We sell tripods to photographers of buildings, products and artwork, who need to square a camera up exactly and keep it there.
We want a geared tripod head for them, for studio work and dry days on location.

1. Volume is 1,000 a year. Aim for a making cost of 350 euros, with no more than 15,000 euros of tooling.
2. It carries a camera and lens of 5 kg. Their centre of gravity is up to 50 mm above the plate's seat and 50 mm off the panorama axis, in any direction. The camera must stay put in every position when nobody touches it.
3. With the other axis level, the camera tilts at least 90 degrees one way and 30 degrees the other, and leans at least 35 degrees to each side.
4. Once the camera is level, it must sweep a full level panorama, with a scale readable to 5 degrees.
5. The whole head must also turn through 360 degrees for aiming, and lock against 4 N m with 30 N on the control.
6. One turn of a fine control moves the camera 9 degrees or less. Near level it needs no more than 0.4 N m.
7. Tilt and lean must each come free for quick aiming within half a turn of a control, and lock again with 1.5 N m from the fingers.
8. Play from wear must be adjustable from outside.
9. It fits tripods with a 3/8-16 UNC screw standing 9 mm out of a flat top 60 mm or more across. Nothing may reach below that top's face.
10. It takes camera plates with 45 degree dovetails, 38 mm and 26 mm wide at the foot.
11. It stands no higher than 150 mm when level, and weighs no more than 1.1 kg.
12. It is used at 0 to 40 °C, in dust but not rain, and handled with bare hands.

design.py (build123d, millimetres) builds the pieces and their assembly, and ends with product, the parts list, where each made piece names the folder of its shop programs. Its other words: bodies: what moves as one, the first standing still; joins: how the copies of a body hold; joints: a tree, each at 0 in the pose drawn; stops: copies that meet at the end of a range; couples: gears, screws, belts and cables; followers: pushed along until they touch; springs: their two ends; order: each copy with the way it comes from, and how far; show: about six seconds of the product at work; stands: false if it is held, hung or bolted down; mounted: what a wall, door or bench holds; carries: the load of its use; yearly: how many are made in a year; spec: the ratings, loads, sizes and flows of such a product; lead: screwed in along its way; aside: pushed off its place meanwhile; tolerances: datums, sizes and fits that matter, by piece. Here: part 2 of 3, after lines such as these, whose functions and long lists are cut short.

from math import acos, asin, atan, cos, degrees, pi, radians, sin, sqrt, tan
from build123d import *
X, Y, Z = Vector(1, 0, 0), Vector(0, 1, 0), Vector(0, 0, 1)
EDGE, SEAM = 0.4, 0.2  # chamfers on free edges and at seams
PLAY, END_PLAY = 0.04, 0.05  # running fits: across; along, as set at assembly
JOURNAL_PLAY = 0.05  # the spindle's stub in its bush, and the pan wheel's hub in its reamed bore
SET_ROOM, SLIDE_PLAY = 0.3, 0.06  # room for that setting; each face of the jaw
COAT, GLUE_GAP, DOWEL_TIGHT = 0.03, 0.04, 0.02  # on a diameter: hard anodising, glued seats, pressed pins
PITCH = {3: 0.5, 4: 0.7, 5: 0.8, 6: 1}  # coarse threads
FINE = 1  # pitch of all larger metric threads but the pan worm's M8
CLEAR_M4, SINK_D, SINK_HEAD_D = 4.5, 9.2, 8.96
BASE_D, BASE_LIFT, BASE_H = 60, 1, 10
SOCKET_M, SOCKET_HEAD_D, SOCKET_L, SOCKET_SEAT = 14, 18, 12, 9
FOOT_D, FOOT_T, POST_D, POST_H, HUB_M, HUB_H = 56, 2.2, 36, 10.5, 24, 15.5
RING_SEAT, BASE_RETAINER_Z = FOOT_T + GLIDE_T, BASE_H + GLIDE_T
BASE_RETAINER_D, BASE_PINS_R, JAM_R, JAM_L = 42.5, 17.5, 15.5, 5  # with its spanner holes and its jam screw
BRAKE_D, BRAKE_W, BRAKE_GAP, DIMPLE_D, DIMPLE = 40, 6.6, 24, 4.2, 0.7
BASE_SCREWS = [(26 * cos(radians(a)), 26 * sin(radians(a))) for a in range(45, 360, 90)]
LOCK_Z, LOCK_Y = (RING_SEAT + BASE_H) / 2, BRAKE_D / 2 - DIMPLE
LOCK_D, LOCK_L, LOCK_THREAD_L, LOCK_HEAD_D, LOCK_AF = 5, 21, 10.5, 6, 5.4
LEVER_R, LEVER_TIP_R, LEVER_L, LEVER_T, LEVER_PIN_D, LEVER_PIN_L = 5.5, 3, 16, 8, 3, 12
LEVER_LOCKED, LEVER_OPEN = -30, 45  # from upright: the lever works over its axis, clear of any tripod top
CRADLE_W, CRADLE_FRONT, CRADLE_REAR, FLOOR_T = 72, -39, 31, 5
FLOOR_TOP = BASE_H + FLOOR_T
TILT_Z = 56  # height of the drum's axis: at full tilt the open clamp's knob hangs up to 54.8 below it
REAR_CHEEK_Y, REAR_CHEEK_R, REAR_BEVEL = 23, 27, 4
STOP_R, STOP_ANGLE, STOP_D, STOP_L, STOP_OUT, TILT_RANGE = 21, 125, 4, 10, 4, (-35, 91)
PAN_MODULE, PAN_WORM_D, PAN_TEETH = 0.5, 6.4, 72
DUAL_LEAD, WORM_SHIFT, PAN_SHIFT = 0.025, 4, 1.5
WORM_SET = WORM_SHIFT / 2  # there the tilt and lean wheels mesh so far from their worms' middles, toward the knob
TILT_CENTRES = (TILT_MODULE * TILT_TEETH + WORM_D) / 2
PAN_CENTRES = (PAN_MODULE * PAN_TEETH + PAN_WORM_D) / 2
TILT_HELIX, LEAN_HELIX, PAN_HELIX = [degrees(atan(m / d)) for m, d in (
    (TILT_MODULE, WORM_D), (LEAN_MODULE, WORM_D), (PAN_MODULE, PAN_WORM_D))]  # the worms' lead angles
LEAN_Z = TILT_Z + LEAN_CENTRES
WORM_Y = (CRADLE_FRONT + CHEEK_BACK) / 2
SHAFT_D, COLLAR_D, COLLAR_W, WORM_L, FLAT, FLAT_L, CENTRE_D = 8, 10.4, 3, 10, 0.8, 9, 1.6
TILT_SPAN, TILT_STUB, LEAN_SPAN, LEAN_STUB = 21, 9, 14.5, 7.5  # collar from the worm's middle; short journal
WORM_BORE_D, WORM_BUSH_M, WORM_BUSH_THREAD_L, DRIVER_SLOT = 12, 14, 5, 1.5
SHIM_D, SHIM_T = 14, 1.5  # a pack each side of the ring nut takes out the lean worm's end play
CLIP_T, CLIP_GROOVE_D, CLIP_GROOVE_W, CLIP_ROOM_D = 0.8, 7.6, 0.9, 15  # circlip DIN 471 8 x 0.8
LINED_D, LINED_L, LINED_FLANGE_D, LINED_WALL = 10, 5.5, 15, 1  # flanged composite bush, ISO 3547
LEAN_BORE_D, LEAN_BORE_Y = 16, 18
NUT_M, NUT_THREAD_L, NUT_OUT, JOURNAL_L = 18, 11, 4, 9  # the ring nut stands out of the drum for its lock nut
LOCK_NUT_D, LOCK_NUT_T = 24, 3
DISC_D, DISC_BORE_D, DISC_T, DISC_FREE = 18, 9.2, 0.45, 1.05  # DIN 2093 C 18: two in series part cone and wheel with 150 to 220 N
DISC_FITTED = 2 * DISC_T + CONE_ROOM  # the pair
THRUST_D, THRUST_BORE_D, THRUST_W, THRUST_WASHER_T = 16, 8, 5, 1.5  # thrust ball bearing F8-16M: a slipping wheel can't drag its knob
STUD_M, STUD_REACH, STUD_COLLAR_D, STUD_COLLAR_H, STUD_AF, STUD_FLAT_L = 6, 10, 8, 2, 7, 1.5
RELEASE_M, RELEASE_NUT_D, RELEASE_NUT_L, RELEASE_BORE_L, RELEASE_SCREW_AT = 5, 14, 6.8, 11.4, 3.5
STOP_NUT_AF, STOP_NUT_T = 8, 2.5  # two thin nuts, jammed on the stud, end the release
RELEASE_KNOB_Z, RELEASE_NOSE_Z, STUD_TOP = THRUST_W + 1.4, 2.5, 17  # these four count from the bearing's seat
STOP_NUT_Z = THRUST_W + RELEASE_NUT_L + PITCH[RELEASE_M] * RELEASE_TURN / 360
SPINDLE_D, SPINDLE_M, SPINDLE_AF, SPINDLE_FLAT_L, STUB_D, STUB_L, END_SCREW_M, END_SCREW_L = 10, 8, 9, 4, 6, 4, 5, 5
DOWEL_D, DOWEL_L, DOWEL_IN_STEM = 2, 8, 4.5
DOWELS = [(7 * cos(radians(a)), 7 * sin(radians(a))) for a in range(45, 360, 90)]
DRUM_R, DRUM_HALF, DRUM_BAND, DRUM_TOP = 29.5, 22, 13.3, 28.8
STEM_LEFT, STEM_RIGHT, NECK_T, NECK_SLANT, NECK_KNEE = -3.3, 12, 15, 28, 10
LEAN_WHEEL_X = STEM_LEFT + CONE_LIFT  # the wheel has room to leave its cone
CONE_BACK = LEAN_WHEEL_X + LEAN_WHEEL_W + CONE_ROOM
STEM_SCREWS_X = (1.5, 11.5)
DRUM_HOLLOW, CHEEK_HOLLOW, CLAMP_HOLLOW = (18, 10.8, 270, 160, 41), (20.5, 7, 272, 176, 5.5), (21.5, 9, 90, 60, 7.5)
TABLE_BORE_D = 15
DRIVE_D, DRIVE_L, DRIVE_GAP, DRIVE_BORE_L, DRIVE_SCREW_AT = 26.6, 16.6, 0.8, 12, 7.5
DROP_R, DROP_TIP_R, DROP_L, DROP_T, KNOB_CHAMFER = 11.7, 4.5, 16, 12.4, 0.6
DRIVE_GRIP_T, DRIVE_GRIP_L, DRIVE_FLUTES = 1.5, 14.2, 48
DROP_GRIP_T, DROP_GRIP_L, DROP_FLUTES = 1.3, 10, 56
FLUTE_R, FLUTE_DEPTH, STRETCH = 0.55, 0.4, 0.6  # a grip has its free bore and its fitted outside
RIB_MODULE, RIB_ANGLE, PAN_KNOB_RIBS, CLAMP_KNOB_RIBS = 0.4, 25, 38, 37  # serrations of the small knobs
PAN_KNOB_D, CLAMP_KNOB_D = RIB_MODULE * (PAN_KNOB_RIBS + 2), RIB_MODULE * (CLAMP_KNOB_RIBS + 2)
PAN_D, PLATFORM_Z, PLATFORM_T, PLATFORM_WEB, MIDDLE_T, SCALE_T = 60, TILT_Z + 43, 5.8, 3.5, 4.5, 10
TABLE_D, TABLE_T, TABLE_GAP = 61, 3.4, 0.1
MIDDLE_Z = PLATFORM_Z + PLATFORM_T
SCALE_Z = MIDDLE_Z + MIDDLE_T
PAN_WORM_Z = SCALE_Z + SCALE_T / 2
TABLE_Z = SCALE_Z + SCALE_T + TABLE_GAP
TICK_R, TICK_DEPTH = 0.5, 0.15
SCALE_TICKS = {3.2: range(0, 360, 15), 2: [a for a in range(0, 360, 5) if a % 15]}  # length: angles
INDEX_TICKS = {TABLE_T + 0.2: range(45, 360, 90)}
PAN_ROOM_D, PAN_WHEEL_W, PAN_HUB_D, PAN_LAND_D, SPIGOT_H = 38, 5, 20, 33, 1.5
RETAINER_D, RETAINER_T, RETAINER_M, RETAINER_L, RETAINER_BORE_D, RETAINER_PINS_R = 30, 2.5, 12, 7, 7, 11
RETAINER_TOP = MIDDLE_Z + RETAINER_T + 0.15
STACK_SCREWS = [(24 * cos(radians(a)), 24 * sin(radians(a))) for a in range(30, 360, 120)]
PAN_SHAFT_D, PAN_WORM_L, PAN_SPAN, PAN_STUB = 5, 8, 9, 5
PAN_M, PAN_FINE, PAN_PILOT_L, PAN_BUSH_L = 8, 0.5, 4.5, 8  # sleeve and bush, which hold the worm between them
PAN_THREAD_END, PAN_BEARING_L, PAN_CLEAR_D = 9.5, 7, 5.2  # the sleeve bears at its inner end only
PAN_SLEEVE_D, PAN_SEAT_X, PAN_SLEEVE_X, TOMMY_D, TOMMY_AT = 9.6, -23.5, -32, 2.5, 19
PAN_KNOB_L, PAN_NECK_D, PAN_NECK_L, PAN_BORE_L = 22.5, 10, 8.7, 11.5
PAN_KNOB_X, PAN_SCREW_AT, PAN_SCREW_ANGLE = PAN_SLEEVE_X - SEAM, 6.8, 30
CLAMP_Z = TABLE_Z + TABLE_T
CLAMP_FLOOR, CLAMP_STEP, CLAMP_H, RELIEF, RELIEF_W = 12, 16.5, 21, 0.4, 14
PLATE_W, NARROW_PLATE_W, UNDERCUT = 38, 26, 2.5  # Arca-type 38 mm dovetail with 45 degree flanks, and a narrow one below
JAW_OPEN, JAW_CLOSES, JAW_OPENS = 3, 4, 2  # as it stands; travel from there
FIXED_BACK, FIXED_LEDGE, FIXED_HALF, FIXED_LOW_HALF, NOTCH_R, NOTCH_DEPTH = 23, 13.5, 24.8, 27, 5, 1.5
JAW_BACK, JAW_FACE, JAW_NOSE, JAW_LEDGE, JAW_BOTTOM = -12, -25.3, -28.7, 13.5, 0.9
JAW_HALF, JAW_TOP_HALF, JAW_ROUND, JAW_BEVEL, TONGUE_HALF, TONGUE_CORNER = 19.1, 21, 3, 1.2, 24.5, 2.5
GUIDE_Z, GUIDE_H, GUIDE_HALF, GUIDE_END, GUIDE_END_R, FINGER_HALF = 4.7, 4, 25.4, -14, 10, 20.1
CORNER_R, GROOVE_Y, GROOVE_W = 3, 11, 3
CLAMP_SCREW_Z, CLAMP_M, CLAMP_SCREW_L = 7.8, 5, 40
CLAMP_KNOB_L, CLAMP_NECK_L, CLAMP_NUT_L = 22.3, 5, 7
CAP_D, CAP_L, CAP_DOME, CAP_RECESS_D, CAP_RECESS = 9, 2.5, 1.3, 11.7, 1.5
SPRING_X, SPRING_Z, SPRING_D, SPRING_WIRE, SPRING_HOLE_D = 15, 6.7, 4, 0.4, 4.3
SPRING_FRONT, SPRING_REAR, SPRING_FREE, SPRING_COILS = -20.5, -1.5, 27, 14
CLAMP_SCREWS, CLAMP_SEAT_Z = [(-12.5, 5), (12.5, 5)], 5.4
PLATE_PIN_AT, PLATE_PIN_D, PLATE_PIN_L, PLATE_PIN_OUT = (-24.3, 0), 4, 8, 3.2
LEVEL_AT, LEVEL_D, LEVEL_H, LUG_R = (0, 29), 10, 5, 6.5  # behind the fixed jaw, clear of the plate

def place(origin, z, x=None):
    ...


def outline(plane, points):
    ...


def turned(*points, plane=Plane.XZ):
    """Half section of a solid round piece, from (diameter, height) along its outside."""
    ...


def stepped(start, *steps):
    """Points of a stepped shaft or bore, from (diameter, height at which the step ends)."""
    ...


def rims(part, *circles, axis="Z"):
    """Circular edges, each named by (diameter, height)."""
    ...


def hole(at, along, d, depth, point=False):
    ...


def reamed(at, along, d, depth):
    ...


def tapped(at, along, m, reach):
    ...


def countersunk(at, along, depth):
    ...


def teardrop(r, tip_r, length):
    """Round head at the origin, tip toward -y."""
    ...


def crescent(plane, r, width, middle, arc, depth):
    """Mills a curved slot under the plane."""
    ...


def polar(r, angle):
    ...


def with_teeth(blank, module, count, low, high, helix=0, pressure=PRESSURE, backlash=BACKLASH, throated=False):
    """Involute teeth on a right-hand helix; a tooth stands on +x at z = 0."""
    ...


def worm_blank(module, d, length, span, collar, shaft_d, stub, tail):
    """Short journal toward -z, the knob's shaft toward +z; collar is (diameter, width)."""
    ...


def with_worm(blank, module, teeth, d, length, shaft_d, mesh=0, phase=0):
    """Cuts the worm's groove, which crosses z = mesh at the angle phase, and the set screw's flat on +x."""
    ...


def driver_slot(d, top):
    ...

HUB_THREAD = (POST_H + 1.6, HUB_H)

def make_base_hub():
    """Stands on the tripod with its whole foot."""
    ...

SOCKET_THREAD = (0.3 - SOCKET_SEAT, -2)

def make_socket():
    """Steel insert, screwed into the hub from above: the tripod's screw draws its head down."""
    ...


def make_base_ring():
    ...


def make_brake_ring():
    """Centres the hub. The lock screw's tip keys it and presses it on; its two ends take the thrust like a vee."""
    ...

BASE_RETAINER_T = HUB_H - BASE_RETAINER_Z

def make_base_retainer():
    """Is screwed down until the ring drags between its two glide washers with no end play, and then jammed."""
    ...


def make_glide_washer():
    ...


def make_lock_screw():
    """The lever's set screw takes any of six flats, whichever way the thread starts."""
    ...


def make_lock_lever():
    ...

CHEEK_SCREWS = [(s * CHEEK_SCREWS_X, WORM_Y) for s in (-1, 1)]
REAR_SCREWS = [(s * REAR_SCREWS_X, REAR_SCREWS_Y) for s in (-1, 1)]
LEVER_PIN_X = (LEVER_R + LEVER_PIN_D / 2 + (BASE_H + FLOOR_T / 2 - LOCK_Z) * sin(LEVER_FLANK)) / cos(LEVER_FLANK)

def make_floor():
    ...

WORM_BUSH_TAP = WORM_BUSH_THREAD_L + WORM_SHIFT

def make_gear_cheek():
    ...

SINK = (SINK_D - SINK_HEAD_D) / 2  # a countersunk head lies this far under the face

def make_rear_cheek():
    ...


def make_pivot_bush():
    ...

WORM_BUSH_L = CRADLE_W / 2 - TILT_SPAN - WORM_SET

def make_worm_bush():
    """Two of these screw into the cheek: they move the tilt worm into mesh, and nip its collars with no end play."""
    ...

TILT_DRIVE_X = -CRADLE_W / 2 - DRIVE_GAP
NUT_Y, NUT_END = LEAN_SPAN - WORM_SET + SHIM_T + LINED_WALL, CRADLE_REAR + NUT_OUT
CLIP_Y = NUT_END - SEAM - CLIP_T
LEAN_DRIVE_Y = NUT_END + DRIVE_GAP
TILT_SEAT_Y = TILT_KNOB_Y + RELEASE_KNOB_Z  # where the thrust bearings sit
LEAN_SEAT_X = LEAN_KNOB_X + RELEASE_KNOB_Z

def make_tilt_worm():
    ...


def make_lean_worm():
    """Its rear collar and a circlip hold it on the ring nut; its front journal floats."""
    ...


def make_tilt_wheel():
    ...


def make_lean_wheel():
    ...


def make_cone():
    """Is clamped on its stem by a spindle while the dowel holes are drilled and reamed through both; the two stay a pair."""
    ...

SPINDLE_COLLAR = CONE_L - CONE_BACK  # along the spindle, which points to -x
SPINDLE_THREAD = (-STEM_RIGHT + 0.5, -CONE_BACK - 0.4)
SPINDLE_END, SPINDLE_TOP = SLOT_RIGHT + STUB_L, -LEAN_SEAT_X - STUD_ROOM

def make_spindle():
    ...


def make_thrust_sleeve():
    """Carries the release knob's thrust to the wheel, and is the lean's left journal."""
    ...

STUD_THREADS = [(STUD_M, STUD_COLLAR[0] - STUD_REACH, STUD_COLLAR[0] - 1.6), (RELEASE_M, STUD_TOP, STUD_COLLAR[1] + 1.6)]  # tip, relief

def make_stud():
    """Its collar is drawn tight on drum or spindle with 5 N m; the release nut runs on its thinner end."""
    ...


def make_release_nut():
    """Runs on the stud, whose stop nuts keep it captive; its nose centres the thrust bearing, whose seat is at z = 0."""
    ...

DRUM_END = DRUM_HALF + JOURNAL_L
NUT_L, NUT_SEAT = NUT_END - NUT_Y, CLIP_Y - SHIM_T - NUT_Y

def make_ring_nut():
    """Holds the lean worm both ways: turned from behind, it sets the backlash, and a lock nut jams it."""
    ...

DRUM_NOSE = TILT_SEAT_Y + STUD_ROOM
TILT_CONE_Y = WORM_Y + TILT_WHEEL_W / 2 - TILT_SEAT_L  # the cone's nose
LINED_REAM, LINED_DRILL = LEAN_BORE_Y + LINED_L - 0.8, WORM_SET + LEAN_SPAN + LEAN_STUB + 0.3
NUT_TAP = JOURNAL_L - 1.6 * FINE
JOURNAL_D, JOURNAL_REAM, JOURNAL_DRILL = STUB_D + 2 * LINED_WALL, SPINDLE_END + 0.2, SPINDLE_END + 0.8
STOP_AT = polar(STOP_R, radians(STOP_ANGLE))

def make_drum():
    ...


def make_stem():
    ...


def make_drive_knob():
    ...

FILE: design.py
def make_release_knob():
    """Is set on its nut with the tip down when the cone seats."""
    with BuildPart() as knob:
        extrude(teardrop(DROP_R, DROP_TIP_R, DROP_L), DROP_T, dir=Z)
        chamfer(knob.edges().filter_by(Plane.XY), KNOB_CHAMFER)
        hole((0, 0, 0), Z, RELEASE_NUT_D, RELEASE_BORE_L)
        hole((0, 0, RELEASE_SCREW_AT), -Y, 4, DROP_L + DROP_TIP_R)
    return knob.part

def grip(shape, wall, length, flutes):
    """A fluted rubber band; shape(offset) is the knob's outline grown by offset."""
    path = shape(wall + FLUTE_R - FLUTE_DEPTH).wire()
    with BuildPart() as band:
        with BuildSketch():
            add(shape(wall))
            add(shape(-STRETCH), mode=Mode.SUBTRACT)
            with Locations(*[path.position_at((k + 0.5) / flutes) for k in range(flutes)]):
                Circle(FLUTE_R, mode=Mode.SUBTRACT)
        extrude(amount=length / 2, both=True)
    return band.part


def make_drive_grip():
    return grip(lambda t: Circle(DRIVE_D / 2 + t, mode=Mode.PRIVATE), DRIVE_GRIP_T, DRIVE_GRIP_L, DRIVE_FLUTES)


def make_release_grip():
    return grip(lambda t: teardrop(DROP_R + t, DROP_TIP_R + t, DROP_L), DROP_GRIP_T, DROP_GRIP_L, DROP_FLUTES)


# ---------------------------------------------------------------- top pan

def platform_blank():
    with BuildPart() as platform:
        revolve(turned(*stepped(0, (PAN_D, PLATFORM_T))), Axis.Z)
        chamfer(rims(platform, (PAN_D, 0)), EDGE)
        chamfer(rims(platform, (PAN_D, PLATFORM_T)), SEAM)
        hole((0, 0, PLATFORM_T), -Z, PAN_ROOM_D, PLATFORM_T - PLATFORM_WEB)
    return platform.part


def make_platform():
    with BuildPart() as platform:
        add(platform_blank())
        for x in STEM_SCREWS_X:
            countersunk((x, 0, PLATFORM_WEB), -Z, PLATFORM_WEB)
        for x, y in STACK_SCREWS:
            countersunk((x, y, 0), Z, PLATFORM_T)
    return platform.part


LAND_H = PAN_WORM_Z - PAN_WHEEL_W / 2 - MIDDLE_Z
STACK_REACH = 16 - PLATFORM_T - MIDDLE_T + SINK


def make_middle_ring():
    with BuildPart() as ring:
        revolve(turned(*stepped(0, (PAN_D, MIDDLE_T), (PAN_ROOM_D - PLAY, MIDDLE_T + 1), (PAN_LAND_D, LAND_H))), Axis.Z)
        revolve(turned(*stepped(0, (PAN_ROOM_D - 1, RETAINER_TOP - MIDDLE_Z + END_PLAY), (PAN_HUB_D, LAND_H))), Axis.Z,
                mode=Mode.SUBTRACT)
        chamfer(rims(ring, (PAN_D, 0), (PAN_D, MIDDLE_T)), SEAM)
        for x, y in STACK_SCREWS:
            hole((x, y, 0), Z, CLEAR_M4, MIDDLE_T)
    return ring.part


def with_ticks(blank, d, top, ticks):
    """Engraves upright ticks from the top edge down."""
    with BuildPart() as ring:
        add(blank)
        for length, angles in ticks.items():
            with Locations(*[(*polar(d / 2 + TICK_R - TICK_DEPTH, radians(a)), top) for a in angles]):
                Cylinder(TICK_R, 2 * length, mode=Mode.SUBTRACT)
    return ring.part


def scale_ring_blank():
    with BuildPart() as ring:
        revolve(turned(*stepped(0, (PAN_D, SCALE_T))), Axis.Z)
        hole((0, 0, 0), Z, PAN_ROOM_D, SCALE_T)
        chamfer(rims(ring, (PAN_D, 0), (PAN_D, SCALE_T)), SEAM)
    return ring.part


PAN_SCREW_WAY = (0, *polar(1, radians(180 - PAN_SCREW_ANGLE)))
# Between these threads one reamed bore takes the pilots of sleeve and bush
PAN_PILOT_D, PAN_MOUTH_X = PAN_M - PAN_FINE, 18
PAN_TAPS = {-1: PAN_SPAN + PAN_PILOT_L - PAN_FINE, 1: PAN_SPAN + PAN_PILOT_L - PAN_SHIFT}  # side: where its thread ends


def make_scale_ring():
    mouth = Vector(-PAN_D / 2, PAN_CENTRES, SCALE_T / 2)
    with BuildPart() as ring:
        add(with_ticks(scale_ring_blank(), PAN_D, SCALE_T, SCALE_TICKS))
        hole(mouth, X, PAN_NECK_D, PAN_SEAT_X - mouth.X)
        hole(mouth, X, PAN_PILOT_D, PAN_D)
        for s, end in PAN_TAPS.items():
            hole((s * end, mouth.Y, mouth.Z), s * X, PAN_M, PAN_D / 2)
        for x, y in STACK_SCREWS:
            tapped((x, y, 0), Z, 4, STACK_REACH)
    return ring.part


def turntable_blank():
    wheel_top = PAN_WORM_Z + PAN_WHEEL_W / 2 - TABLE_Z
    with BuildPart() as table:
        revolve(turned(*stepped(wheel_top - SPIGOT_H + 0.3, (PAN_HUB_D - PLAY / 2, wheel_top), (PAN_LAND_D + 1, 0), (TABLE_D, TABLE_T))), Axis.Z)
        hole((0, 0, TABLE_T), -Z, TABLE_BORE_D, SCALE_T)
        chamfer(rims(table, (TABLE_D, 0)), SEAM)
        chamfer(rims(table, (TABLE_D, TABLE_T)), EDGE)
    return table.part


def make_turntable():
    with BuildPart() as table:
        add(with_ticks(turntable_blank(), TABLE_D, TABLE_T, INDEX_TICKS))
        for x, y in CLAMP_SCREWS:
            hole((x, y, TABLE_T), -Z, CLEAR_M4, SCALE_T)
    return table.part


PAN_WHEEL_FOOT = RETAINER_TOP + SET_ROOM - PAN_WORM_Z


def pan_wheel_blank():
    half, foot = PAN_WHEEL_W / 2, PAN_WHEEL_FOOT
    with BuildPart() as blank:
        revolve(turned(*stepped(foot, (PAN_HUB_D - JOURNAL_PLAY, -half), (PAN_MODULE * (PAN_TEETH + 2), half))), Axis.Z)
        revolve(turned(*stepped(foot, (RETAINER_M, half - SPIGOT_H), (PAN_HUB_D, half))), Axis.Z, mode=Mode.SUBTRACT)
        chamfer(rims(blank, (PAN_HUB_D - JOURNAL_PLAY, foot)), EDGE)
        for x, y in CLAMP_SCREWS:
            hole((x, y, half), -Z, 4, PAN_WHEEL_W)
    return blank.part

def make_pan_wheel():
    return with_teeth(pan_wheel_blank(), PAN_MODULE, PAN_TEETH, -PAN_WHEEL_W / 2, PAN_WHEEL_W / 2, PAN_HELIX)


def make_retainer():
    """Screws into the pan wheel and sets its end play on the middle ring."""
    with BuildPart() as retainer:
        revolve(turned(*stepped(-RETAINER_T, (RETAINER_D, 0), (RETAINER_M - 1.4, 2), (RETAINER_M, RETAINER_L))), Axis.Z)
        chamfer(rims(retainer, (RETAINER_M, RETAINER_L)), 0.7)
        hole((0, 0, RETAINER_L), -Z, RETAINER_BORE_D, RETAINER_L + RETAINER_T)
        for s in (-1, 1):
            hole((s * RETAINER_PINS_R, 0, 0), -Z, 3, RETAINER_T)
    return retainer.part


def pan_worm_blank():
    return worm_blank(PAN_MODULE, PAN_WORM_D, PAN_WORM_L, PAN_SPAN, (PAN_WORM_D + 1, COLLAR_W / 2), PAN_SHAFT_D, PAN_STUB,
                      PAN_BORE_L - PAN_KNOB_X)


def make_pan_worm():
    return with_worm(pan_worm_blank(), PAN_MODULE, PAN_TEETH, PAN_WORM_D, PAN_WORM_L, PAN_SHAFT_D, phase=-PAN_SCREW_ANGLE)


PAN_SLEEVE_SHOULDER = PAN_SHIFT - PAN_SEAT_X - PAN_SPAN
PAN_PILOT = stepped(0, (PAN_PILOT_D - PLAY / 2, PAN_PILOT_L))

def make_pan_sleeve():
    """Screws into the scale ring, up to the worm's collar; a pin in its cross hole turns it."""
    shoulder, end = PAN_SLEEVE_SHOULDER, -PAN_SLEEVE_X - PAN_SPAN
    with BuildPart() as sleeve:
        revolve(turned(*PAN_PILOT, *stepped(PAN_PILOT_L + PAN_FINE, (PAN_M, PAN_THREAD_END), (PAN_M - 0.8, PAN_THREAD_END + 1.6),
                                            (PAN_M - 0.1, shoulder), (PAN_SLEEVE_D, end))), Axis.Z)
        chamfer(rims(sleeve, (PAN_SLEEVE_D, end)), EDGE)
        chamfer(rims(sleeve, PAN_PILOT[0]), SEAM)
        hole((0, 0, 0), Z, PAN_SHAFT_D, end)
        hole((0, 0, PAN_BEARING_L), Z, PAN_CLEAR_D, end)
        hole((0, 0, TOMMY_AT), -X, TOMMY_D, PAN_SLEEVE_D)
    return sleeve.part


def make_pan_bush():
    """Takes the pan worm's thrust the other way."""
    with BuildPart() as bush:
        revolve(turned(*PAN_PILOT, *stepped(PAN_PILOT_L + PAN_FINE, (PAN_M, PAN_BUSH_L))), Axis.Z)
        chamfer(rims(bush, (PAN_M, PAN_BUSH_L)), EDGE)
        chamfer(rims(bush, PAN_PILOT[0]), SEAM)
        hole((0, 0, 0), Z, PAN_SHAFT_D, PAN_BUSH_L)
        driver_slot(PAN_M, PAN_BUSH_L)
    return bush.part


def small_knob(d, length, neck_l):
    with BuildPart() as knob:
        revolve(turned((PAN_NECK_D, 0), (PAN_NECK_D, neck_l), (d, neck_l + (d - PAN_NECK_D) / 2), (d, length)), Axis.Z)
        chamfer(rims(knob, (d, length)), KNOB_CHAMFER)
        chamfer(rims(knob, (PAN_NECK_D, 0)), SEAM)
    return knob.part


def pan_knob_blank():
    with BuildPart() as knob:
        add(small_knob(PAN_KNOB_D, PAN_KNOB_L, PAN_NECK_L))
        reamed((0, 0, 0), Z, PAN_SHAFT_D, PAN_BORE_L + 0.5)
        hole((PAN_NECK_D / 2, 0, PAN_SCREW_AT), -X, 3, PAN_NECK_D / 2)
    return knob.part


def make_pan_knob():
    return with_teeth(pan_knob_blank(), RIB_MODULE, PAN_KNOB_RIBS, PAN_NECK_L, PAN_KNOB_L, pressure=RIB_ANGLE)


# ---------------------------------------------------------------- clamp

CLAMP_WALL = JAW_BACK + JAW_CLOSES
CLAMP_HEAD_Y = JAW_NOSE - CLAMP_NUT_L - JAW_OPENS  # the screw's head ends the knob's travel
CLAMP_REACH = CLAMP_HEAD_Y + CLAMP_SCREW_L - CLAMP_WALL
CHANNEL_Z = CLAMP_FLOOR - RELIEF
COUNTERBORE_D = 7.5


def dovetails(side, shift=0):
    """The two 45 degree flanks of a jaw, from the floor up, in y and z."""
    points = []
    for width, foot, top in ((NARROW_PLATE_W, CLAMP_FLOOR, CLAMP_STEP), (PLATE_W, CLAMP_STEP, CLAMP_H)):
        root = width / 2 + shift
        points += [(root, foot), (root - UNDERCUT, foot + UNDERCUT), (root - UNDERCUT, top - EDGE), (root - UNDERCUT + EDGE, top)]
    return [(side * y, z) for y, z in points]


def clamp_outline():
    """Seen from above, with the jaw's gate; two round reliefs let the jaw's corners home."""
    r, half = PAN_D / 2, JAW_HALF + SLIDE_PLAY
    tip = -sqrt(r * r - FINGER_HALF ** 2)
    side = [(half, CLAMP_WALL), (half, tip + 0.6), (FINGER_HALF, tip), (FINGER_HALF, -r)]
    with BuildSketch() as sketch:
        Circle(r)
        with Locations(LEVEL_AT):
            Circle(LUG_R)
        fillet(sketch.vertices().filter_by(lambda v: v.Y > FIXED_BACK and abs(Vector(v).length - r) < 1e-3), LUG_R)
        Polygon(*reversed(side), *[(-x, y) for x, y in side], align=None, mode=Mode.SUBTRACT)
        with Locations(*[(s * (half - CORNER_R), CLAMP_WALL) for s in (-1, 1)]):
            Circle(CORNER_R, mode=Mode.SUBTRACT)
    return sketch.sketch


def trim(half, low):
    """Squares off the pointed ends of a dovetail."""
    with Locations(*[(s * (half + PAN_D / 2), 0, low + PAN_D / 2) for s in (-1, 1)]):
        Box(PAN_D, PAN_D, PAN_D, mode=Mode.SUBTRACT)


def make_clamp_body():
    r = PAN_D / 2
    profile = [(-r, 0), (-r, CLAMP_FLOOR), (-RELIEF_W / 2, CLAMP_FLOOR), (-RELIEF_W / 2, CHANNEL_Z), (RELIEF_W / 2, CHANNEL_Z),
               (RELIEF_W / 2, CLAMP_FLOOR), *dovetails(1), (FIXED_BACK - EDGE, CLAMP_H), (FIXED_BACK, CLAMP_H - EDGE),
               (FIXED_BACK, FIXED_LEDGE), (r + LUG_R, FIXED_LEDGE), (r + LUG_R, 0)]
    with BuildPart() as body:
        extrude(outline(Plane.YZ, profile), r, both=True)
        extrude(clamp_outline(), CLAMP_H, dir=Z, mode=Mode.INTERSECT)
        trim(FIXED_HALF, CLAMP_STEP)
        trim(FIXED_LOW_HALF, CLAMP_FLOOR)
        hole((0, 0, CLAMP_H + NOTCH_R - NOTCH_DEPTH), Y, 2 * NOTCH_R, r)
        with BuildSketch(Plane.XY.offset(GUIDE_Z)):
            with Locations(*[(s * (GUIDE_HALF - GUIDE_END_R), GUIDE_END - r / 2) for s in (-1, 1)]):
                SlotCenterToCenter(r, 2 * GUIDE_END_R, rotation=90)
        extrude(amount=GUIDE_H, mode=Mode.SUBTRACT)
        with Locations((0, -GROOVE_Y, 0), (0, GROOVE_Y, 0)):
            Box(PAN_D, GROOVE_W, 2 * GROOVE_W, mode=Mode.SUBTRACT)
        crescent(Plane((0, 0, 0), x_dir=-X, z_dir=-Z), *CLAMP_HOLLOW)
        tapped((0, CLAMP_WALL, CLAMP_SCREW_Z), Y, CLAMP_M, CLAMP_REACH)
        for s in (-1, 1):
            hole((s * SPRING_X, CLAMP_WALL, SPRING_Z), Y, SPRING_HOLE_D, SPRING_REAR - CLAMP_WALL)
        for x, y in CLAMP_SCREWS:
            hole((x, y, 0), Z, CLEAR_M4, CLAMP_SEAT_Z)
            hole((x, y, CLAMP_SEAT_Z), Z, COUNTERBORE_D, CLAMP_FLOOR - CLAMP_SEAT_Z)
        hole((*PLATE_PIN_AT, CHANNEL_Z), -Z, PLATE_PIN_D, CHANNEL_Z)
        hole((*LEVEL_AT, FIXED_LEDGE), -Z, LEVEL_D + 0.1, LEVEL_H)
    return body.part


def jaw_outline(half, corner=0):
    """Seen from above: the clamp's circle between nose and back, half wide each way."""
    side = [(half - corner, JAW_BACK), (half, JAW_BACK - corner), (half, JAW_NOSE)]
    with BuildSketch() as sketch:
        Circle(PAN_D / 2)
        Polygon(*dict.fromkeys(side[::-1] + [(-x, y) for x, y in side]), align=None, mode=Mode.INTERSECT)
    return sketch.sketch


TONGUE_Z = (GUIDE_Z + SLIDE_PLAY, GUIDE_Z + GUIDE_H - SLIDE_PLAY)
WING_Z = CLAMP_FLOOR + 0.15
JAW_HOLE_D = CLAMP_M + 0.3


def make_jaw():
    with BuildSketch(Plane.YZ) as profile:
        Polygon((JAW_BACK, JAW_BOTTOM), (JAW_BACK, CLAMP_FLOOR), *dovetails(-1, JAW_OPEN), (JAW_FACE, CLAMP_H), (JAW_FACE, JAW_LEDGE),
                (JAW_NOSE + JAW_BEVEL, JAW_LEDGE), (JAW_NOSE, JAW_LEDGE - JAW_BEVEL), (JAW_NOSE, JAW_BOTTOM), align=None)
        fillet(profile.vertices().group_by(Axis.Y)[-1].sort_by(Axis.X)[0], JAW_ROUND)
    with BuildPart() as jaw:
        extrude(jaw_outline(JAW_HALF), CLAMP_H, dir=Z)
        extrude(jaw_outline(TONGUE_HALF, TONGUE_CORNER).moved(Pos(Z=TONGUE_Z[0])), TONGUE_Z[1] - TONGUE_Z[0], dir=Z)
        extrude(jaw_outline(PAN_D / 2).moved(Pos(Z=WING_Z)), CLAMP_H, dir=Z)
        extrude(profile.sketch, PAN_D, both=True, mode=Mode.INTERSECT)
        trim(JAW_TOP_HALF, CLAMP_STEP)
        hole((0, JAW_BACK, CLAMP_SCREW_Z), -Y, JAW_HOLE_D, PAN_D)
        for s in (-1, 1):
            hole((s * SPRING_X, JAW_BACK, SPRING_Z), -Y, SPRING_HOLE_D, JAW_BACK - SPRING_FRONT)
    return jaw.part


def clamp_knob_blank():
    with BuildPart() as knob:
        add(small_knob(CLAMP_KNOB_D, CLAMP_KNOB_L, CLAMP_NECK_L))
        revolve(turned(*stepped(0, (CLAMP_M, CLAMP_NUT_L), (CAP_D, CLAMP_KNOB_L - CAP_RECESS), (CAP_RECESS_D, CLAMP_KNOB_L))), Axis.Z,
                mode=Mode.SUBTRACT)
    return knob.part


def make_clamp_knob():
    return with_teeth(clamp_knob_blank(), RIB_MODULE, CLAMP_KNOB_RIBS, CLAMP_NECK_L, CLAMP_KNOB_L, pressure=RIB_ANGLE)


def make_cap():
    r = (CAP_D - GLUE_GAP) / 2
    with BuildPart() as cap:
        with BuildSketch(Plane.XZ):
            with BuildLine():
                Polyline((0, CAP_DOME), (0, -CAP_L), (r - EDGE, -CAP_L), (r, EDGE - CAP_L), (r, 0))
                TangentArc((0, CAP_DOME), (r, 0), tangent=(1, 0))
            make_face()
        revolve(axis=Axis.Z)
    return cap.part


def make_spring():
    with BuildPart() as spring:
        revolve(turned(*stepped(0, (SPRING_D, SPRING_REAR - SPRING_FRONT))), Axis.Z)
        hole((0, 0, 0), Z, SPRING_D - 2 * SPRING_WIRE, SPRING_FREE)
    return spring.part


# ---------------------------------------------------------------- bought parts

def screw(m, length, head, key, key_depth):
    """head: (diameter, height) points that follow the shank; key: its hexagon across flats."""
    with BuildPart() as part:
        revolve(turned((0.76 * m, -length), (m, 0.12 * m - length), *head), Axis.Z)
        with BuildSketch(Plane.XY.offset(head[-1][1])):
            RegularPolygon(key / 2, 6, major_radius=False)
        extrude(amount=-key_depth, mode=Mode.SUBTRACT)
    return part.part


def sunk_screw(length):
    return screw(4, length, [(4, (4 - SINK_HEAD_D) / 2), (SINK_HEAD_D, 0)], 2.5, 1.8)


def cap_screw(m, length, head_d):
    return screw(m, length, [(m, 0), (head_d, 0), (head_d, 0.9 * m), (head_d - 0.2 * m, m)], m - 1, 0.55 * m)


def thin_nut(m, af, height):
    with BuildPart() as nut:
        with BuildSketch():
            RegularPolygon(af / 2, 6, major_radius=False)
            Circle(m / 2, mode=Mode.SUBTRACT)
        extrude(amount=height)
        revolve(turned((af, 0), (1.2 * af, 0.07 * af), (1.2 * af, height - 0.07 * af), (af, height)), Axis.Z, mode=Mode.INTERSECT)
    return nut.part


def slotted_nut(m, d, height):
    with BuildPart() as nut:
        add(ring(d, m, height))
        chamfer(rims(nut, (d, 0), (d, height)), 0.3)
        with PolarLocations(d / 2, 4):
            Box(2.6, 3, 2 * height, mode=Mode.SUBTRACT)
    return nut.part


def circlip():
    r, back, lug, lug_w, gap, eye = CLIP_GROOVE_D / 2, 1.5, 3.2, 2.4, 1.8, 1.2
    with BuildPart() as clip:
        with BuildSketch():
            with Locations((0, 0.2 * back)):
                Circle(r + 0.8 * back)
            Rectangle(gap + 2 * lug_w, r + lug, align=(Align.CENTER, Align.MAX))
            Circle(r + lug, mode=Mode.INTERSECT)
            Circle(r, mode=Mode.SUBTRACT)
            Rectangle(gap, r + 2 * lug, align=(Align.CENTER, Align.MAX), mode=Mode.SUBTRACT)
            with Locations(*[(s * (gap + lug_w) / 2, -r - lug / 2) for s in (-1, 1)]):
                Circle(eye / 2, mode=Mode.SUBTRACT)
        extrude(amount=CLIP_T)
    return clip.part


def cheese_screw(m, length, head_d, head_h):
    with BuildPart() as part:
        revolve(turned((0.76 * m, -length), *stepped(0.12 * m - length, (m, 0), (head_d, head_h))), Axis.Z)
        driver_slot(head_d, head_h)
    return part.part


def set_screw(m, length):
    return screw(m, length, [(m, 0)], m / 2, 0.39 * length)


def dowel(d, length):
    with BuildPart() as pin:
        revolve(turned(*stepped(0, (d, length))), Axis.Z)
        chamfer(pin.edges().filter_by(GeomType.CIRCLE), d / 10)
    return pin.part


def ring(d, bore, width):
    with BuildPart() as part:
        revolve(turned(*stepped(0, (d, width))), Axis.Z)
        hole((0, 0, 0), Z, bore, width)
    return part.part


def flanged_bush():
    """The flange's underside is at z = 0."""
    with BuildPart() as bush:
        revolve(turned(*stepped(LINED_WALL - LINED_L, (LINED_D, 0), (LINED_FLANGE_D, LINED_WALL))), Axis.Z)
        hole((0, 0, LINED_WALL), -Z, SHAFT_D, LINED_L)
    return bush.part


def disc_spring():
    """Unloaded, so a pair stands into cone and wheel by its preload."""
    outer, inner = DISC_D / 2, DISC_BORE_D / 2
    with BuildPart() as spring:
        revolve(outline(Plane.XZ, [(outer, 0), (outer, DISC_T), (inner, DISC_FREE), (inner, DISC_FREE - DISC_T)]), Axis.Z)
    return spring.part


if __name__ == "__main__":
    tilt_axis, lean_axis = Z * TILT_Z, Z * LEAN_Z
    lock = place((0, LOCK_Y, LOCK_Z), Y, X) * Rot(Z=LEVER_LOCKED)
    lever = lock * Pos(Z=LOCK_L - LEVER_T)
    tilt_worm = place((0, WORM_Y, TILT_Z - TILT_CENTRES), -X, Z)
    lean_worm = place(tilt_axis, Y, Z)
    drives = [tilt_worm * Pos(Z=-TILT_DRIVE_X), lean_worm * Pos(Z=LEAN_DRIVE_Y)]
    releases = [place((0, TILT_SEAT_Y, TILT_Z), -Y, X), place((LEAN_SEAT_X, 0, LEAN_Z), -X, -Y)]
    spindle = place(lean_axis, -X, Y)
    drops = [at * Pos(Z=RELEASE_KNOB_Z) for at in releases]
    noses = [place((0, TILT_CONE_Y, TILT_Z), -Y), spindle * Pos(Z=SPINDLE_COLLAR)]
    loose = Pos(Z=-WORM_SET)
    pan_worm = place((0, PAN_CENTRES, PAN_WORM_Z), -X, PAN_SCREW_WAY)
    pan_knob = pan_worm * Pos(Z=-PAN_KNOB_X)
    clamp = Pos(Z=CLAMP_Z)
    clamp_knob = clamp * place((0, JAW_NOSE, CLAMP_SCREW_Z), -Y, X)

    glide, worm_bush, drive_knob, release_knob = make_glide_washer(), make_worm_bush(), make_drive_knob(), make_release_knob()
    drive_grip, release_grip, spring = make_drive_grip(), make_release_grip(), make_spring()
    release_nut, screw_10, screw_12, screw_16 = make_release_nut(), sunk_screw(10), cap_screw(4, 12, 7), sunk_screw(16)
    short_set, long_set, stud, stop_nut = set_screw(3, 3), set_screw(4, 10), make_stud(), thin_nut(RELEASE_M, STOP_NUT_AF, STOP_NUT_T)

    assembly = Compound(children=[
        Location() * make_base_hub(),  # Base hub-1
        Pos(Z=SOCKET_SEAT) * make_socket(),  # Socket-1
        Location() * make_base_ring(),  # Base ring-1
        Pos(Z=LOCK_Z) * make_brake_ring(),  # Brake ring-1
        Pos(Z=BASE_RETAINER_Z) * make_base_retainer(),  # Base retainer-1
        Pos(0, JAM_R, POST_H + JAM_L) * set_screw(3, JAM_L),  # Jam screw-1
        *[at * glide for at in (Pos(Z=FOOT_T), Pos(Z=BASE_H), place((0, -DRUM_HALF, TILT_Z), -Y))],  # Glide washer

        lock * make_lock_screw(),  # Lock screw-1
        lever * make_lock_lever(),  # Lock lever-1
        lever * place((0, LOCK_AF / 2 + 3, LEVER_T / 2), Y) * short_set,  # Short set screw-1
        Pos(Z=BASE_H) * make_floor(),  # Floor-1
        place((LEVER_PIN_X, CRADLE_REAR - LEVER_PIN_L / 2, BASE_H + FLOOR_T / 2), Y) * dowel(LEVER_PIN_D, LEVER_PIN_L),  # Lever pin-1
        *[Pos(x, y, FLOOR_TOP) * screw_12 for x, y in BASE_SCREWS],  # Base screw
        Pos(tilt_axis) * make_gear_cheek(),  # Gear cheek-1
        Pos(tilt_axis) * make_rear_cheek(),  # Rear cheek-1
        *[place((x, y, BASE_H + SINK), -Z) * screw_10 for x, y in CHEEK_SCREWS],  # Cheek screw
        *[place((x, y, BASE_H), -Z) * screw_12 for x, y in REAR_SCREWS],  # Rear screw
        place((0, REAR_CHEEK_Y, TILT_Z), Y) * make_pivot_bush(),  # Pivot bush-1
        *[tilt_worm * loose * Rot(X=a) * Pos(Z=TILT_SPAN) * worm_bush for a in (0, 180)],  # Worm bush
        tilt_worm * loose * make_tilt_worm(),  # Tilt worm-1
        place((0, WORM_Y, TILT_Z), -Y, -Z) * make_tilt_wheel(),  # Tilt wheel-1
        Pos(tilt_axis) * make_drum(),  # Drum-1

        place((STOP_AT[0], DRUM_HALF + STOP_OUT, TILT_Z + STOP_AT[1]), -Y) * dowel(STOP_D, STOP_L),  # Stop pin-1
        lean_worm * loose * make_lean_worm(),  # Lean worm-1
        *[lean_worm * Pos(Z=y) * ring(SHIM_D, SHAFT_D + 0.06, SHIM_T) for y in (LEAN_SPAN - WORM_SET, CLIP_Y - SHIM_T)],  # Thrust washer
        *[lean_worm * Pos(Z=y) * Rot(X=a) * flanged_bush() for y, a in ((-LEAN_BORE_Y, 0), (NUT_Y, 180))],  # Flanged bush
        lean_worm * Pos(Z=NUT_Y) * make_ring_nut(),  # Ring nut-1
        lean_worm * Pos(Z=CLIP_Y) * circlip(),  # Circlip-1
        lean_worm * Pos(Z=DRUM_END) * slotted_nut(NUT_M, LOCK_NUT_D, LOCK_NUT_T),  # Lock nut-1
        *[at * drive_knob for at in drives],  # Drive knob
        *[at * place((SHAFT_D / 2 - FLAT + 10, 0, DRIVE_SCREW_AT), X) * long_set for at in drives],  # Knob set screw
        *[at * Pos(Z=DRIVE_L / 2) * drive_grip for at in drives],  # Drive grip
        Pos(lean_axis) * make_stem(),  # Stem-1
        spindle * Pos(Z=-CONE_BACK) * make_cone(),  # Cone-1
        *[spindle * Pos(x, y, -CONE_BACK - DOWEL_IN_STEM) * dowel(DOWEL_D, DOWEL_L) for x, y in DOWELS],  # Cone dowel
        spindle * make_spindle(),  # Spindle-1
        place(lean_axis, -X, -Z) * make_lean_wheel(),  # Lean wheel-1
        spindle * Pos(Z=-SPINDLE_END) * ring(JOURNAL_D, STUB_D, STUB_L),  # Stub bush-1
        place((SPINDLE_END + PLAY / 2 + END_SCREW_L, 0, LEAN_Z), X) * set_screw(END_SCREW_M, END_SCREW_L),  # End screw-1
        spindle * Pos(Z=-LEAN_WHEEL_X) * make_thrust_sleeve(),  # Thrust sleeve-1
        *[at * Pos(Z=DISC_FITTED / 2) * Rot(X=a) * Pos(Z=-DISC_FREE) * disc_spring() for at in noses for a in (0, 180)],  # Disc spring
        *[at * ring(THRUST_D, THRUST_BORE_D + 0.2, THRUST_W - THRUST_WASHER_T) for at in releases],  # Housing washer
        *[at * Pos(Z=THRUST_W - THRUST_WASHER_T) * ring(THRUST_D, THRUST_BORE_D, THRUST_WASHER_T) for at in releases],  # Shaft washer
        *[at * release_nut for at in releases],  # Release nut
        *[at * stud for at in releases],  # Stud
        *[at * Pos(Z=STOP_NUT_Z + k * STOP_NUT_T) * stop_nut for k in (0, 1) for at in releases],  # Stop nut
        *[at * release_knob for at in drops],  # Release knob
        *[at * place((0, -(RELEASE_NUT_D - PLAY / 2) / 2 - 10, RELEASE_SCREW_AT), -Y) * long_set for at in drops],  # Knob set screw
        *[at * Pos(Z=DROP_T / 2) * release_grip for at in drops],  # Release grip
        Pos(Z=PLATFORM_Z) * make_platform(),  # Platform-1
        *[Pos(x, 0, PLATFORM_Z + PLATFORM_WEB - SINK) * screw_10 for x in STEM_SCREWS_X],  # Stem screw
        Pos(Z=MIDDLE_Z) * make_middle_ring(),  # Middle ring-1
        Pos(Z=SCALE_Z) * make_scale_ring(),  # Scale ring-1
        *[place((x, y, PLATFORM_Z + SINK), -Z) * screw_16 for x, y in STACK_SCREWS],  # Stack screw
        Pos(Z=PAN_WORM_Z) * make_pan_wheel(),  # Pan wheel-1
        Pos(Z=RETAINER_TOP) * make_retainer(),  # Retainer-1
        pan_worm * make_pan_worm(),  # Pan worm-1
        pan_worm * Pos(Z=PAN_SPAN) * make_pan_sleeve(),  # Pan sleeve-1
        pan_worm * Rot(X=180) * Pos(Z=PAN_SPAN) * make_pan_bush(),  # Pan bush-1
        pan_knob * make_pan_knob(),  # Pan knob-1
        pan_knob * place((PAN_SHAFT_D / 2 - FLAT + 3, 0, PAN_SCREW_AT), X) * short_set,  # Short set screw-2
        Pos(Z=TABLE_Z) * make_turntable(),  # Turntable-1
        clamp * make_clamp_body(),  # Clamp body-1
        *[clamp * Pos(x, y, CLAMP_SEAT_Z) * cap_screw(4, 16, 7) for x, y in CLAMP_SCREWS],  # Body screw
        clamp * Pos(*PLATE_PIN_AT, CHANNEL_Z + PLATE_PIN_OUT) * set_screw(PLATE_PIN_D, PLATE_PIN_L),  # Plate pin-1
        clamp * Pos(*LEVEL_AT, FIXED_LEDGE - LEVEL_H) * dowel(LEVEL_D, LEVEL_H),  # Bubble level-1
        clamp * make_jaw(),  # Jaw-1
        *[clamp * place((s * SPRING_X, SPRING_FRONT, SPRING_Z), Y) * spring for s in (-1, 1)],  # Spring
        clamp * place((0, CLAMP_HEAD_Y, CLAMP_SCREW_Z), -Y) * cheese_screw(CLAMP_M, CLAMP_SCREW_L, 8.5, 3.3),  # Clamp screw-1
        clamp_knob * make_clamp_knob(),  # Clamp knob-1
        clamp_knob * Pos(Z=CLAMP_KNOB_L - CAP_DOME) * make_cap(),  # Cap-1
    ])


# ---------------------------------------------------------------- product

def made(name, material, finish, *threads):
    return name, {"folder": name.lower().replace(" ", "_"), "material": material, "finish": finish, "threads": list(threads)}


def unit(name, sold_as, material, finish, grams, **more):
    return name, {"bought": sold_as, "material": material, "finish": finish, "grams": grams, **more}


def thread(male, d, start, end, pitch=FINE):
    ends = [list(p) if isinstance(p, tuple) else [0, 0, p] for p in (start, end)]
    return {"male": male, "d": d, "pitch": pitch, "from": ends[0], "to": ends[1]}


def copies(name, count):
    return [f"{name}-{k + 1}" for k in range(count)]


def put(names, way, travel):
    return {"put": [names] if isinstance(names, str) else names, "from": list(way), "travel": travel}


def joint(name, kind, on, at, axis, **more):
    return {"name": name, "type": kind, "on": on, "moves": name, "at": list(at), "axis": list(axis), **more}


def spring_end(s, y):
    return [s * SPRING_X, y, CLAMP_Z + SPRING_Z]


ALU, BRONZE, BRASS, STAINLESS, WORM_STEEL = "aluminium 6061-T6", "phosphor bronze", "brass C360", "stainless steel 303", "stainless steel 420"
WHEEL_BRONZE = "bronze CuAl10Ni5Fe4"
LINED = "mild steel strip with sintered bronze and PTFE lining"
BLACK, SILVER = "black anodised", "aluminium"
CLAMP_TURN = 360 / PITCH[CLAMP_M]  # degrees for a millimetre

product = {
    "name": "Geared tripod head",
    "yearly": 1000,
    "pieces": {
        **dict([
            made("Base hub", ALU, BLACK, thread(False, SOCKET_M, 0, SOCKET_SEAT), thread(True, HUB_M, *HUB_THREAD)),
            made("Socket", STAINLESS, "stainless steel", thread(True, SOCKET_M, *SOCKET_THREAD)),
            made("Base ring", ALU, BLACK, thread(False, LOCK_D, (0, BASE_D / 2, LOCK_Z), (0, BRAKE_D / 2, LOCK_Z), PITCH[LOCK_D])),
            made("Brake ring", BRASS, "brass"),
            made("Glide washer", "acetal (POM)", "black plastic"),
            made("Lock screw", BRASS, "brass", thread(True, LOCK_D, 0.8, LOCK_THREAD_L, PITCH[LOCK_D])),
            made("Lock lever", ALU, SILVER),
            made("Floor", ALU, BLACK),
            made("Gear cheek", ALU, BLACK, *[thread(False, WORM_BUSH_M, (s * CRADLE_W / 2, WORM_Y, -TILT_CENTRES),
                                                    (s * (CRADLE_W / 2 - WORM_BUSH_TAP), WORM_Y, -TILT_CENTRES)) for s in (-1, 1)]),
            made("Rear cheek", ALU, BLACK),
            made("Pivot bush", BRONZE, "bronze"),
            made("Worm bush", BRONZE, "bronze", thread(True, WORM_BUSH_M, WORM_BUSH_L - WORM_BUSH_THREAD_L, WORM_BUSH_L)),
            made("Tilt worm", WORM_STEEL, "stainless steel"),
            made("Tilt wheel", WHEEL_BRONZE, "bronze"),
            made("Drum", ALU, BLACK, thread(False, STUD_M, (0, DRUM_NOSE, 0), (0, -LINED_DRILL, 0), PITCH[STUD_M]),
                 thread(False, NUT_M, (0, DRUM_END, 0), (0, DRUM_END - NUT_TAP, 0))),
            made("Lean worm", WORM_STEEL, "stainless steel"),
            made("Ring nut", ALU, BLACK, thread(True, NUT_M, NUT_L - NUT_THREAD_L, NUT_L)),
            made("Drive knob", ALU, SILVER),
            made("Drive grip", "rubber EPDM", "black rubber"),
            made("Stem", ALU, BLACK, thread(False, SPINDLE_M, (CONE_BACK, 0, 0), (STEM_RIGHT, 0, 0))),
            made("Cone", STAINLESS, "stainless steel"),
            made("Spindle", STAINLESS, "stainless steel", thread(True, SPINDLE_M, *SPINDLE_THREAD)),
            made("Lean wheel", WHEEL_BRONZE, "bronze"),
            made("Thrust sleeve", ALU, BLACK),
            made("Release knob", ALU, SILVER),
            made("Release grip", "rubber EPDM", "black rubber"),
            made("Platform", ALU, BLACK),
            made("Middle ring", ALU, BLACK),
            made("Scale ring", ALU, BLACK, *[thread(False, PAN_M, *[(s * x, PAN_CENTRES, SCALE_T / 2) for x in (PAN_MOUTH_X, end)], PAN_FINE)
                                             for s, end in PAN_TAPS.items()]),
            made("Pan wheel", BRASS, "brass", thread(False, RETAINER_M, PAN_WHEEL_FOOT, PAN_WHEEL_W / 2 - SPIGOT_H)),
            made("Retainer", BRASS, "brass", thread(True, RETAINER_M, 2, RETAINER_L)),
            made("Pan worm", WORM_STEEL, "stainless steel"),
            made("Pan sleeve", ALU, BLACK, thread(True, PAN_M, PAN_PILOT_L, PAN_THREAD_END, PAN_FINE)),
            made("Pan knob", ALU, BLACK),
            made("Turntable", ALU, BLACK),
            made("Clamp body", ALU, BLACK),
            made("Jaw", ALU, BLACK),
            made("Spring", "stainless steel 304", "stainless steel"),
            made("Clamp knob", ALU, BLACK),
            made("Cap", "acrylic", "#c4c8ca plastic"),
            made("Base retainer", ALU, BLACK, thread(False, HUB_M, 0, BASE_RETAINER_T)),
            made("Release nut", BRASS, "brass", thread(False, RELEASE_M, RELEASE_NOSE_Z, THRUST_W + RELEASE_NUT_L, PITCH[RELEASE_M])),
            made("Pan bush", BRONZE, "bronze", thread(True, PAN_M, PAN_PILOT_L, PAN_BUSH_L, PAN_FINE)),
            made("Stud", WORM_STEEL, "stainless steel", *[thread(True, m, tip, relief, PITCH[m]) for m, tip, relief in STUD_THREADS]),
            unit("Lock nut", "slotted ring or lock nut M18x1, 4 slots, 24 x 3", "brass", "nickel", 5, threads=[thread(False, NUT_M, 0, LOCK_NUT_T)]),
            unit("Circlip", "shaft circlip DIN 471 8 x 0.8, groove 7.6 x 0.9", "spring steel", "blackened spring steel", 0.2, flexible=True),
            unit("Clamp screw", "slotted cheese head screw ISO 1207 M5 x 40, A2, threaded to the head", "stainless steel", "stainless steel", 6.3,
                 threads=[thread(True, CLAMP_M, 0, -CLAMP_SCREW_L, PITCH[CLAMP_M])]),
            unit("Stop pin", "hardened dowel pin 4 m6 x 10, steel, ISO 8734", "hardened steel, 60 HRC", "ground steel", 1),
            unit("Cone dowel", "hardened dowel pin 2 m6 x 8, steel, ISO 8734", "hardened steel, 60 HRC", "ground steel", 0.2),
            unit("Thrust washer", "shim rings 8 x 14, DIN 988 and foils of 0.01, in a pack 1.5 thick", "stainless steel", "stainless steel", 1.2),
            unit("Flanged bush", "flanged composite bush 8 x 10 x 5.5, flange 15", LINED, "tin-plated steel", 1.9),
            unit("Stub bush", "wrapped composite bush 6 x 8 x 4", LINED, "tin-plated steel", 0.7),
            unit("Disc spring", "disc spring DIN 2093 C, 18 x 9.2 x 0.45, 214 N", "spring steel 51CrV4", "phosphated, dark grey", 0.7, flexible=True),
            *[unit(name, "thrust ball bearing F8-16M, 8 x 16 x 5, static rating 5 kN", "bearing steel 100Cr6", "ground steel", grams)
              for name, grams in (("Housing washer", 2.4), ("Shaft washer", 1.5))],  # the first with balls and cage
            unit("Bubble level", "circular spirit level 10 x 5", "acrylic", "clear", 0.4),
        ]),

        **{name: {"bought": size, "finish": "stainless steel"} for name, size in [
            ("Base screw", "ISO4762 M4x12"), ("Rear screw", "ISO4762 M4x12"), ("Stem screw", "ISO10642 M4x10"),
            ("Cheek screw", "ISO10642 M4x10"), ("Stack screw", "ISO10642 M4x16"), ("Body screw", "ISO4762 M4x16"),
            ("Knob set screw", "ISO4026 M4x10"), ("Jam screw", "ISO4026 M3x5"), ("Stop nut", "ISO4035 M5"),
            ("Lever pin", "ISO2338 3x12"), ("Plate pin", "ISO4026 M4x8")]},
        "Short set screw": {"bought": "ISO4026 M3x3", "finish": "blackened steel"},
        "End screw": {"bought": "ISO4026 M5x5", "finish": "blackened steel"},
    },
    "bodies": {
        "hub": ["Base hub-1", "Socket-1", "Base retainer-1", "Jam screw-1"],
        "base pan": ["Base ring-1", "Brake ring-1", *copies("Glide washer", 3), "Floor-1", "Lever pin-1", *copies("Base screw", 4),
                     "Gear cheek-1", "Rear cheek-1", *copies("Cheek screw", 2), *copies("Rear screw", 2), "Pivot bush-1",
                     *copies("Worm bush", 2)],
        "base lock": ["Lock screw-1", "Lock lever-1", "Short set screw-1"],
        "tilt knob": ["Tilt worm-1", "Drive knob-1", "Knob set screw-1", "Drive grip-1"],
        "tilt": ["Tilt wheel-1", "Housing washer-1"],
        "free tilt": ["Drum-1", "Disc spring-1", "Disc spring-2", "Stud-1", "Stop nut-1", "Stop nut-3", "Stop pin-1",
                      *copies("Flanged bush", 2), "Ring nut-1", "Lock nut-1", "Stub bush-1", "End screw-1"],
        "tilt release": ["Release nut-1", "Shaft washer-1", "Release knob-1", "Knob set screw-3", "Release grip-1"],
        "lean knob": ["Lean worm-1", *copies("Thrust washer", 2), "Circlip-1", "Drive knob-2", "Knob set screw-2", "Drive grip-2"],
        "lean": ["Lean wheel-1"],
        "free lean": ["Stem-1", "Cone-1", *copies("Cone dowel", 4), "Disc spring-3", "Disc spring-4", "Spindle-1", "Thrust sleeve-1",
                      "Housing washer-2", "Stud-2", "Stop nut-2", "Stop nut-4", "Platform-1", *copies("Stem screw", 2), "Middle ring-1",
                      "Scale ring-1", *copies("Stack screw", 3), "Pan sleeve-1", "Pan bush-1"],
        "lean release": ["Release nut-2", "Shaft washer-2", "Release knob-2", "Knob set screw-4", "Release grip-2"],
        "pan knob": ["Pan worm-1", "Pan knob-1", "Short set screw-2"],
        "pan": ["Pan wheel-1", "Retainer-1", "Turntable-1", "Clamp body-1", *copies("Body screw", 2), "Plate pin-1",
                "Bubble level-1", "Clamp screw-1", *copies("Spring", 2)],
        "jaw": ["Jaw-1"],
        "clamp knob": ["Clamp knob-1", "Cap-1"],
    },

    "joins": [
        ["Pivot bush-1", "Rear cheek-1", "press"], ["Stop pin-1", "Drum-1", "press"], ["Lever pin-1", "Floor-1", "press"],
        ["Circlip-1", "Lean worm-1", "snap"],
        *[[pin, seat, "press"] for pin in copies("Cone dowel", 4) for seat in ("Stem-1", "Cone-1")],  # m6 in H7
        *[[bush, seat, "press"] for bush, seat in [  # sold oversize
            ("Flanged bush-1", "Drum-1"), ("Flanged bush-2", "Ring nut-1"), ("Stub bush-1", "Drum-1")]],
        *[[f"{kind} grip-{k}", f"{kind} knob-{k}", "press"]  # stretched on
          for kind in ("Drive", "Release") for k in (1, 2)],
        ["Bubble level-1", "Clamp body-1", "glue"], ["Cap-1", "Clamp knob-1", "glue"],
        # Thread lock, which a tool undoes; the other fixed screws get it too. The plate pin, turned in use, has a nylon patch instead
        *[[copy, seat, "glue"] for copy, seat in [
            ("Socket-1", "Base hub-1"), ("Worm bush-1", "Gear cheek-1"), ("Worm bush-2", "Gear cheek-1"),
            ("Stud-1", "Drum-1"), ("Stud-2", "Spindle-1"), ("Spindle-1", "Stem-1"), ("End screw-1", "Drum-1"),
            ("Pan sleeve-1", "Scale ring-1"), ("Pan bush-1", "Scale ring-1"), ("Retainer-1", "Pan wheel-1"),
            ("Clamp screw-1", "Clamp body-1"), ("Plate pin-1", "Clamp body-1")]],
    ],
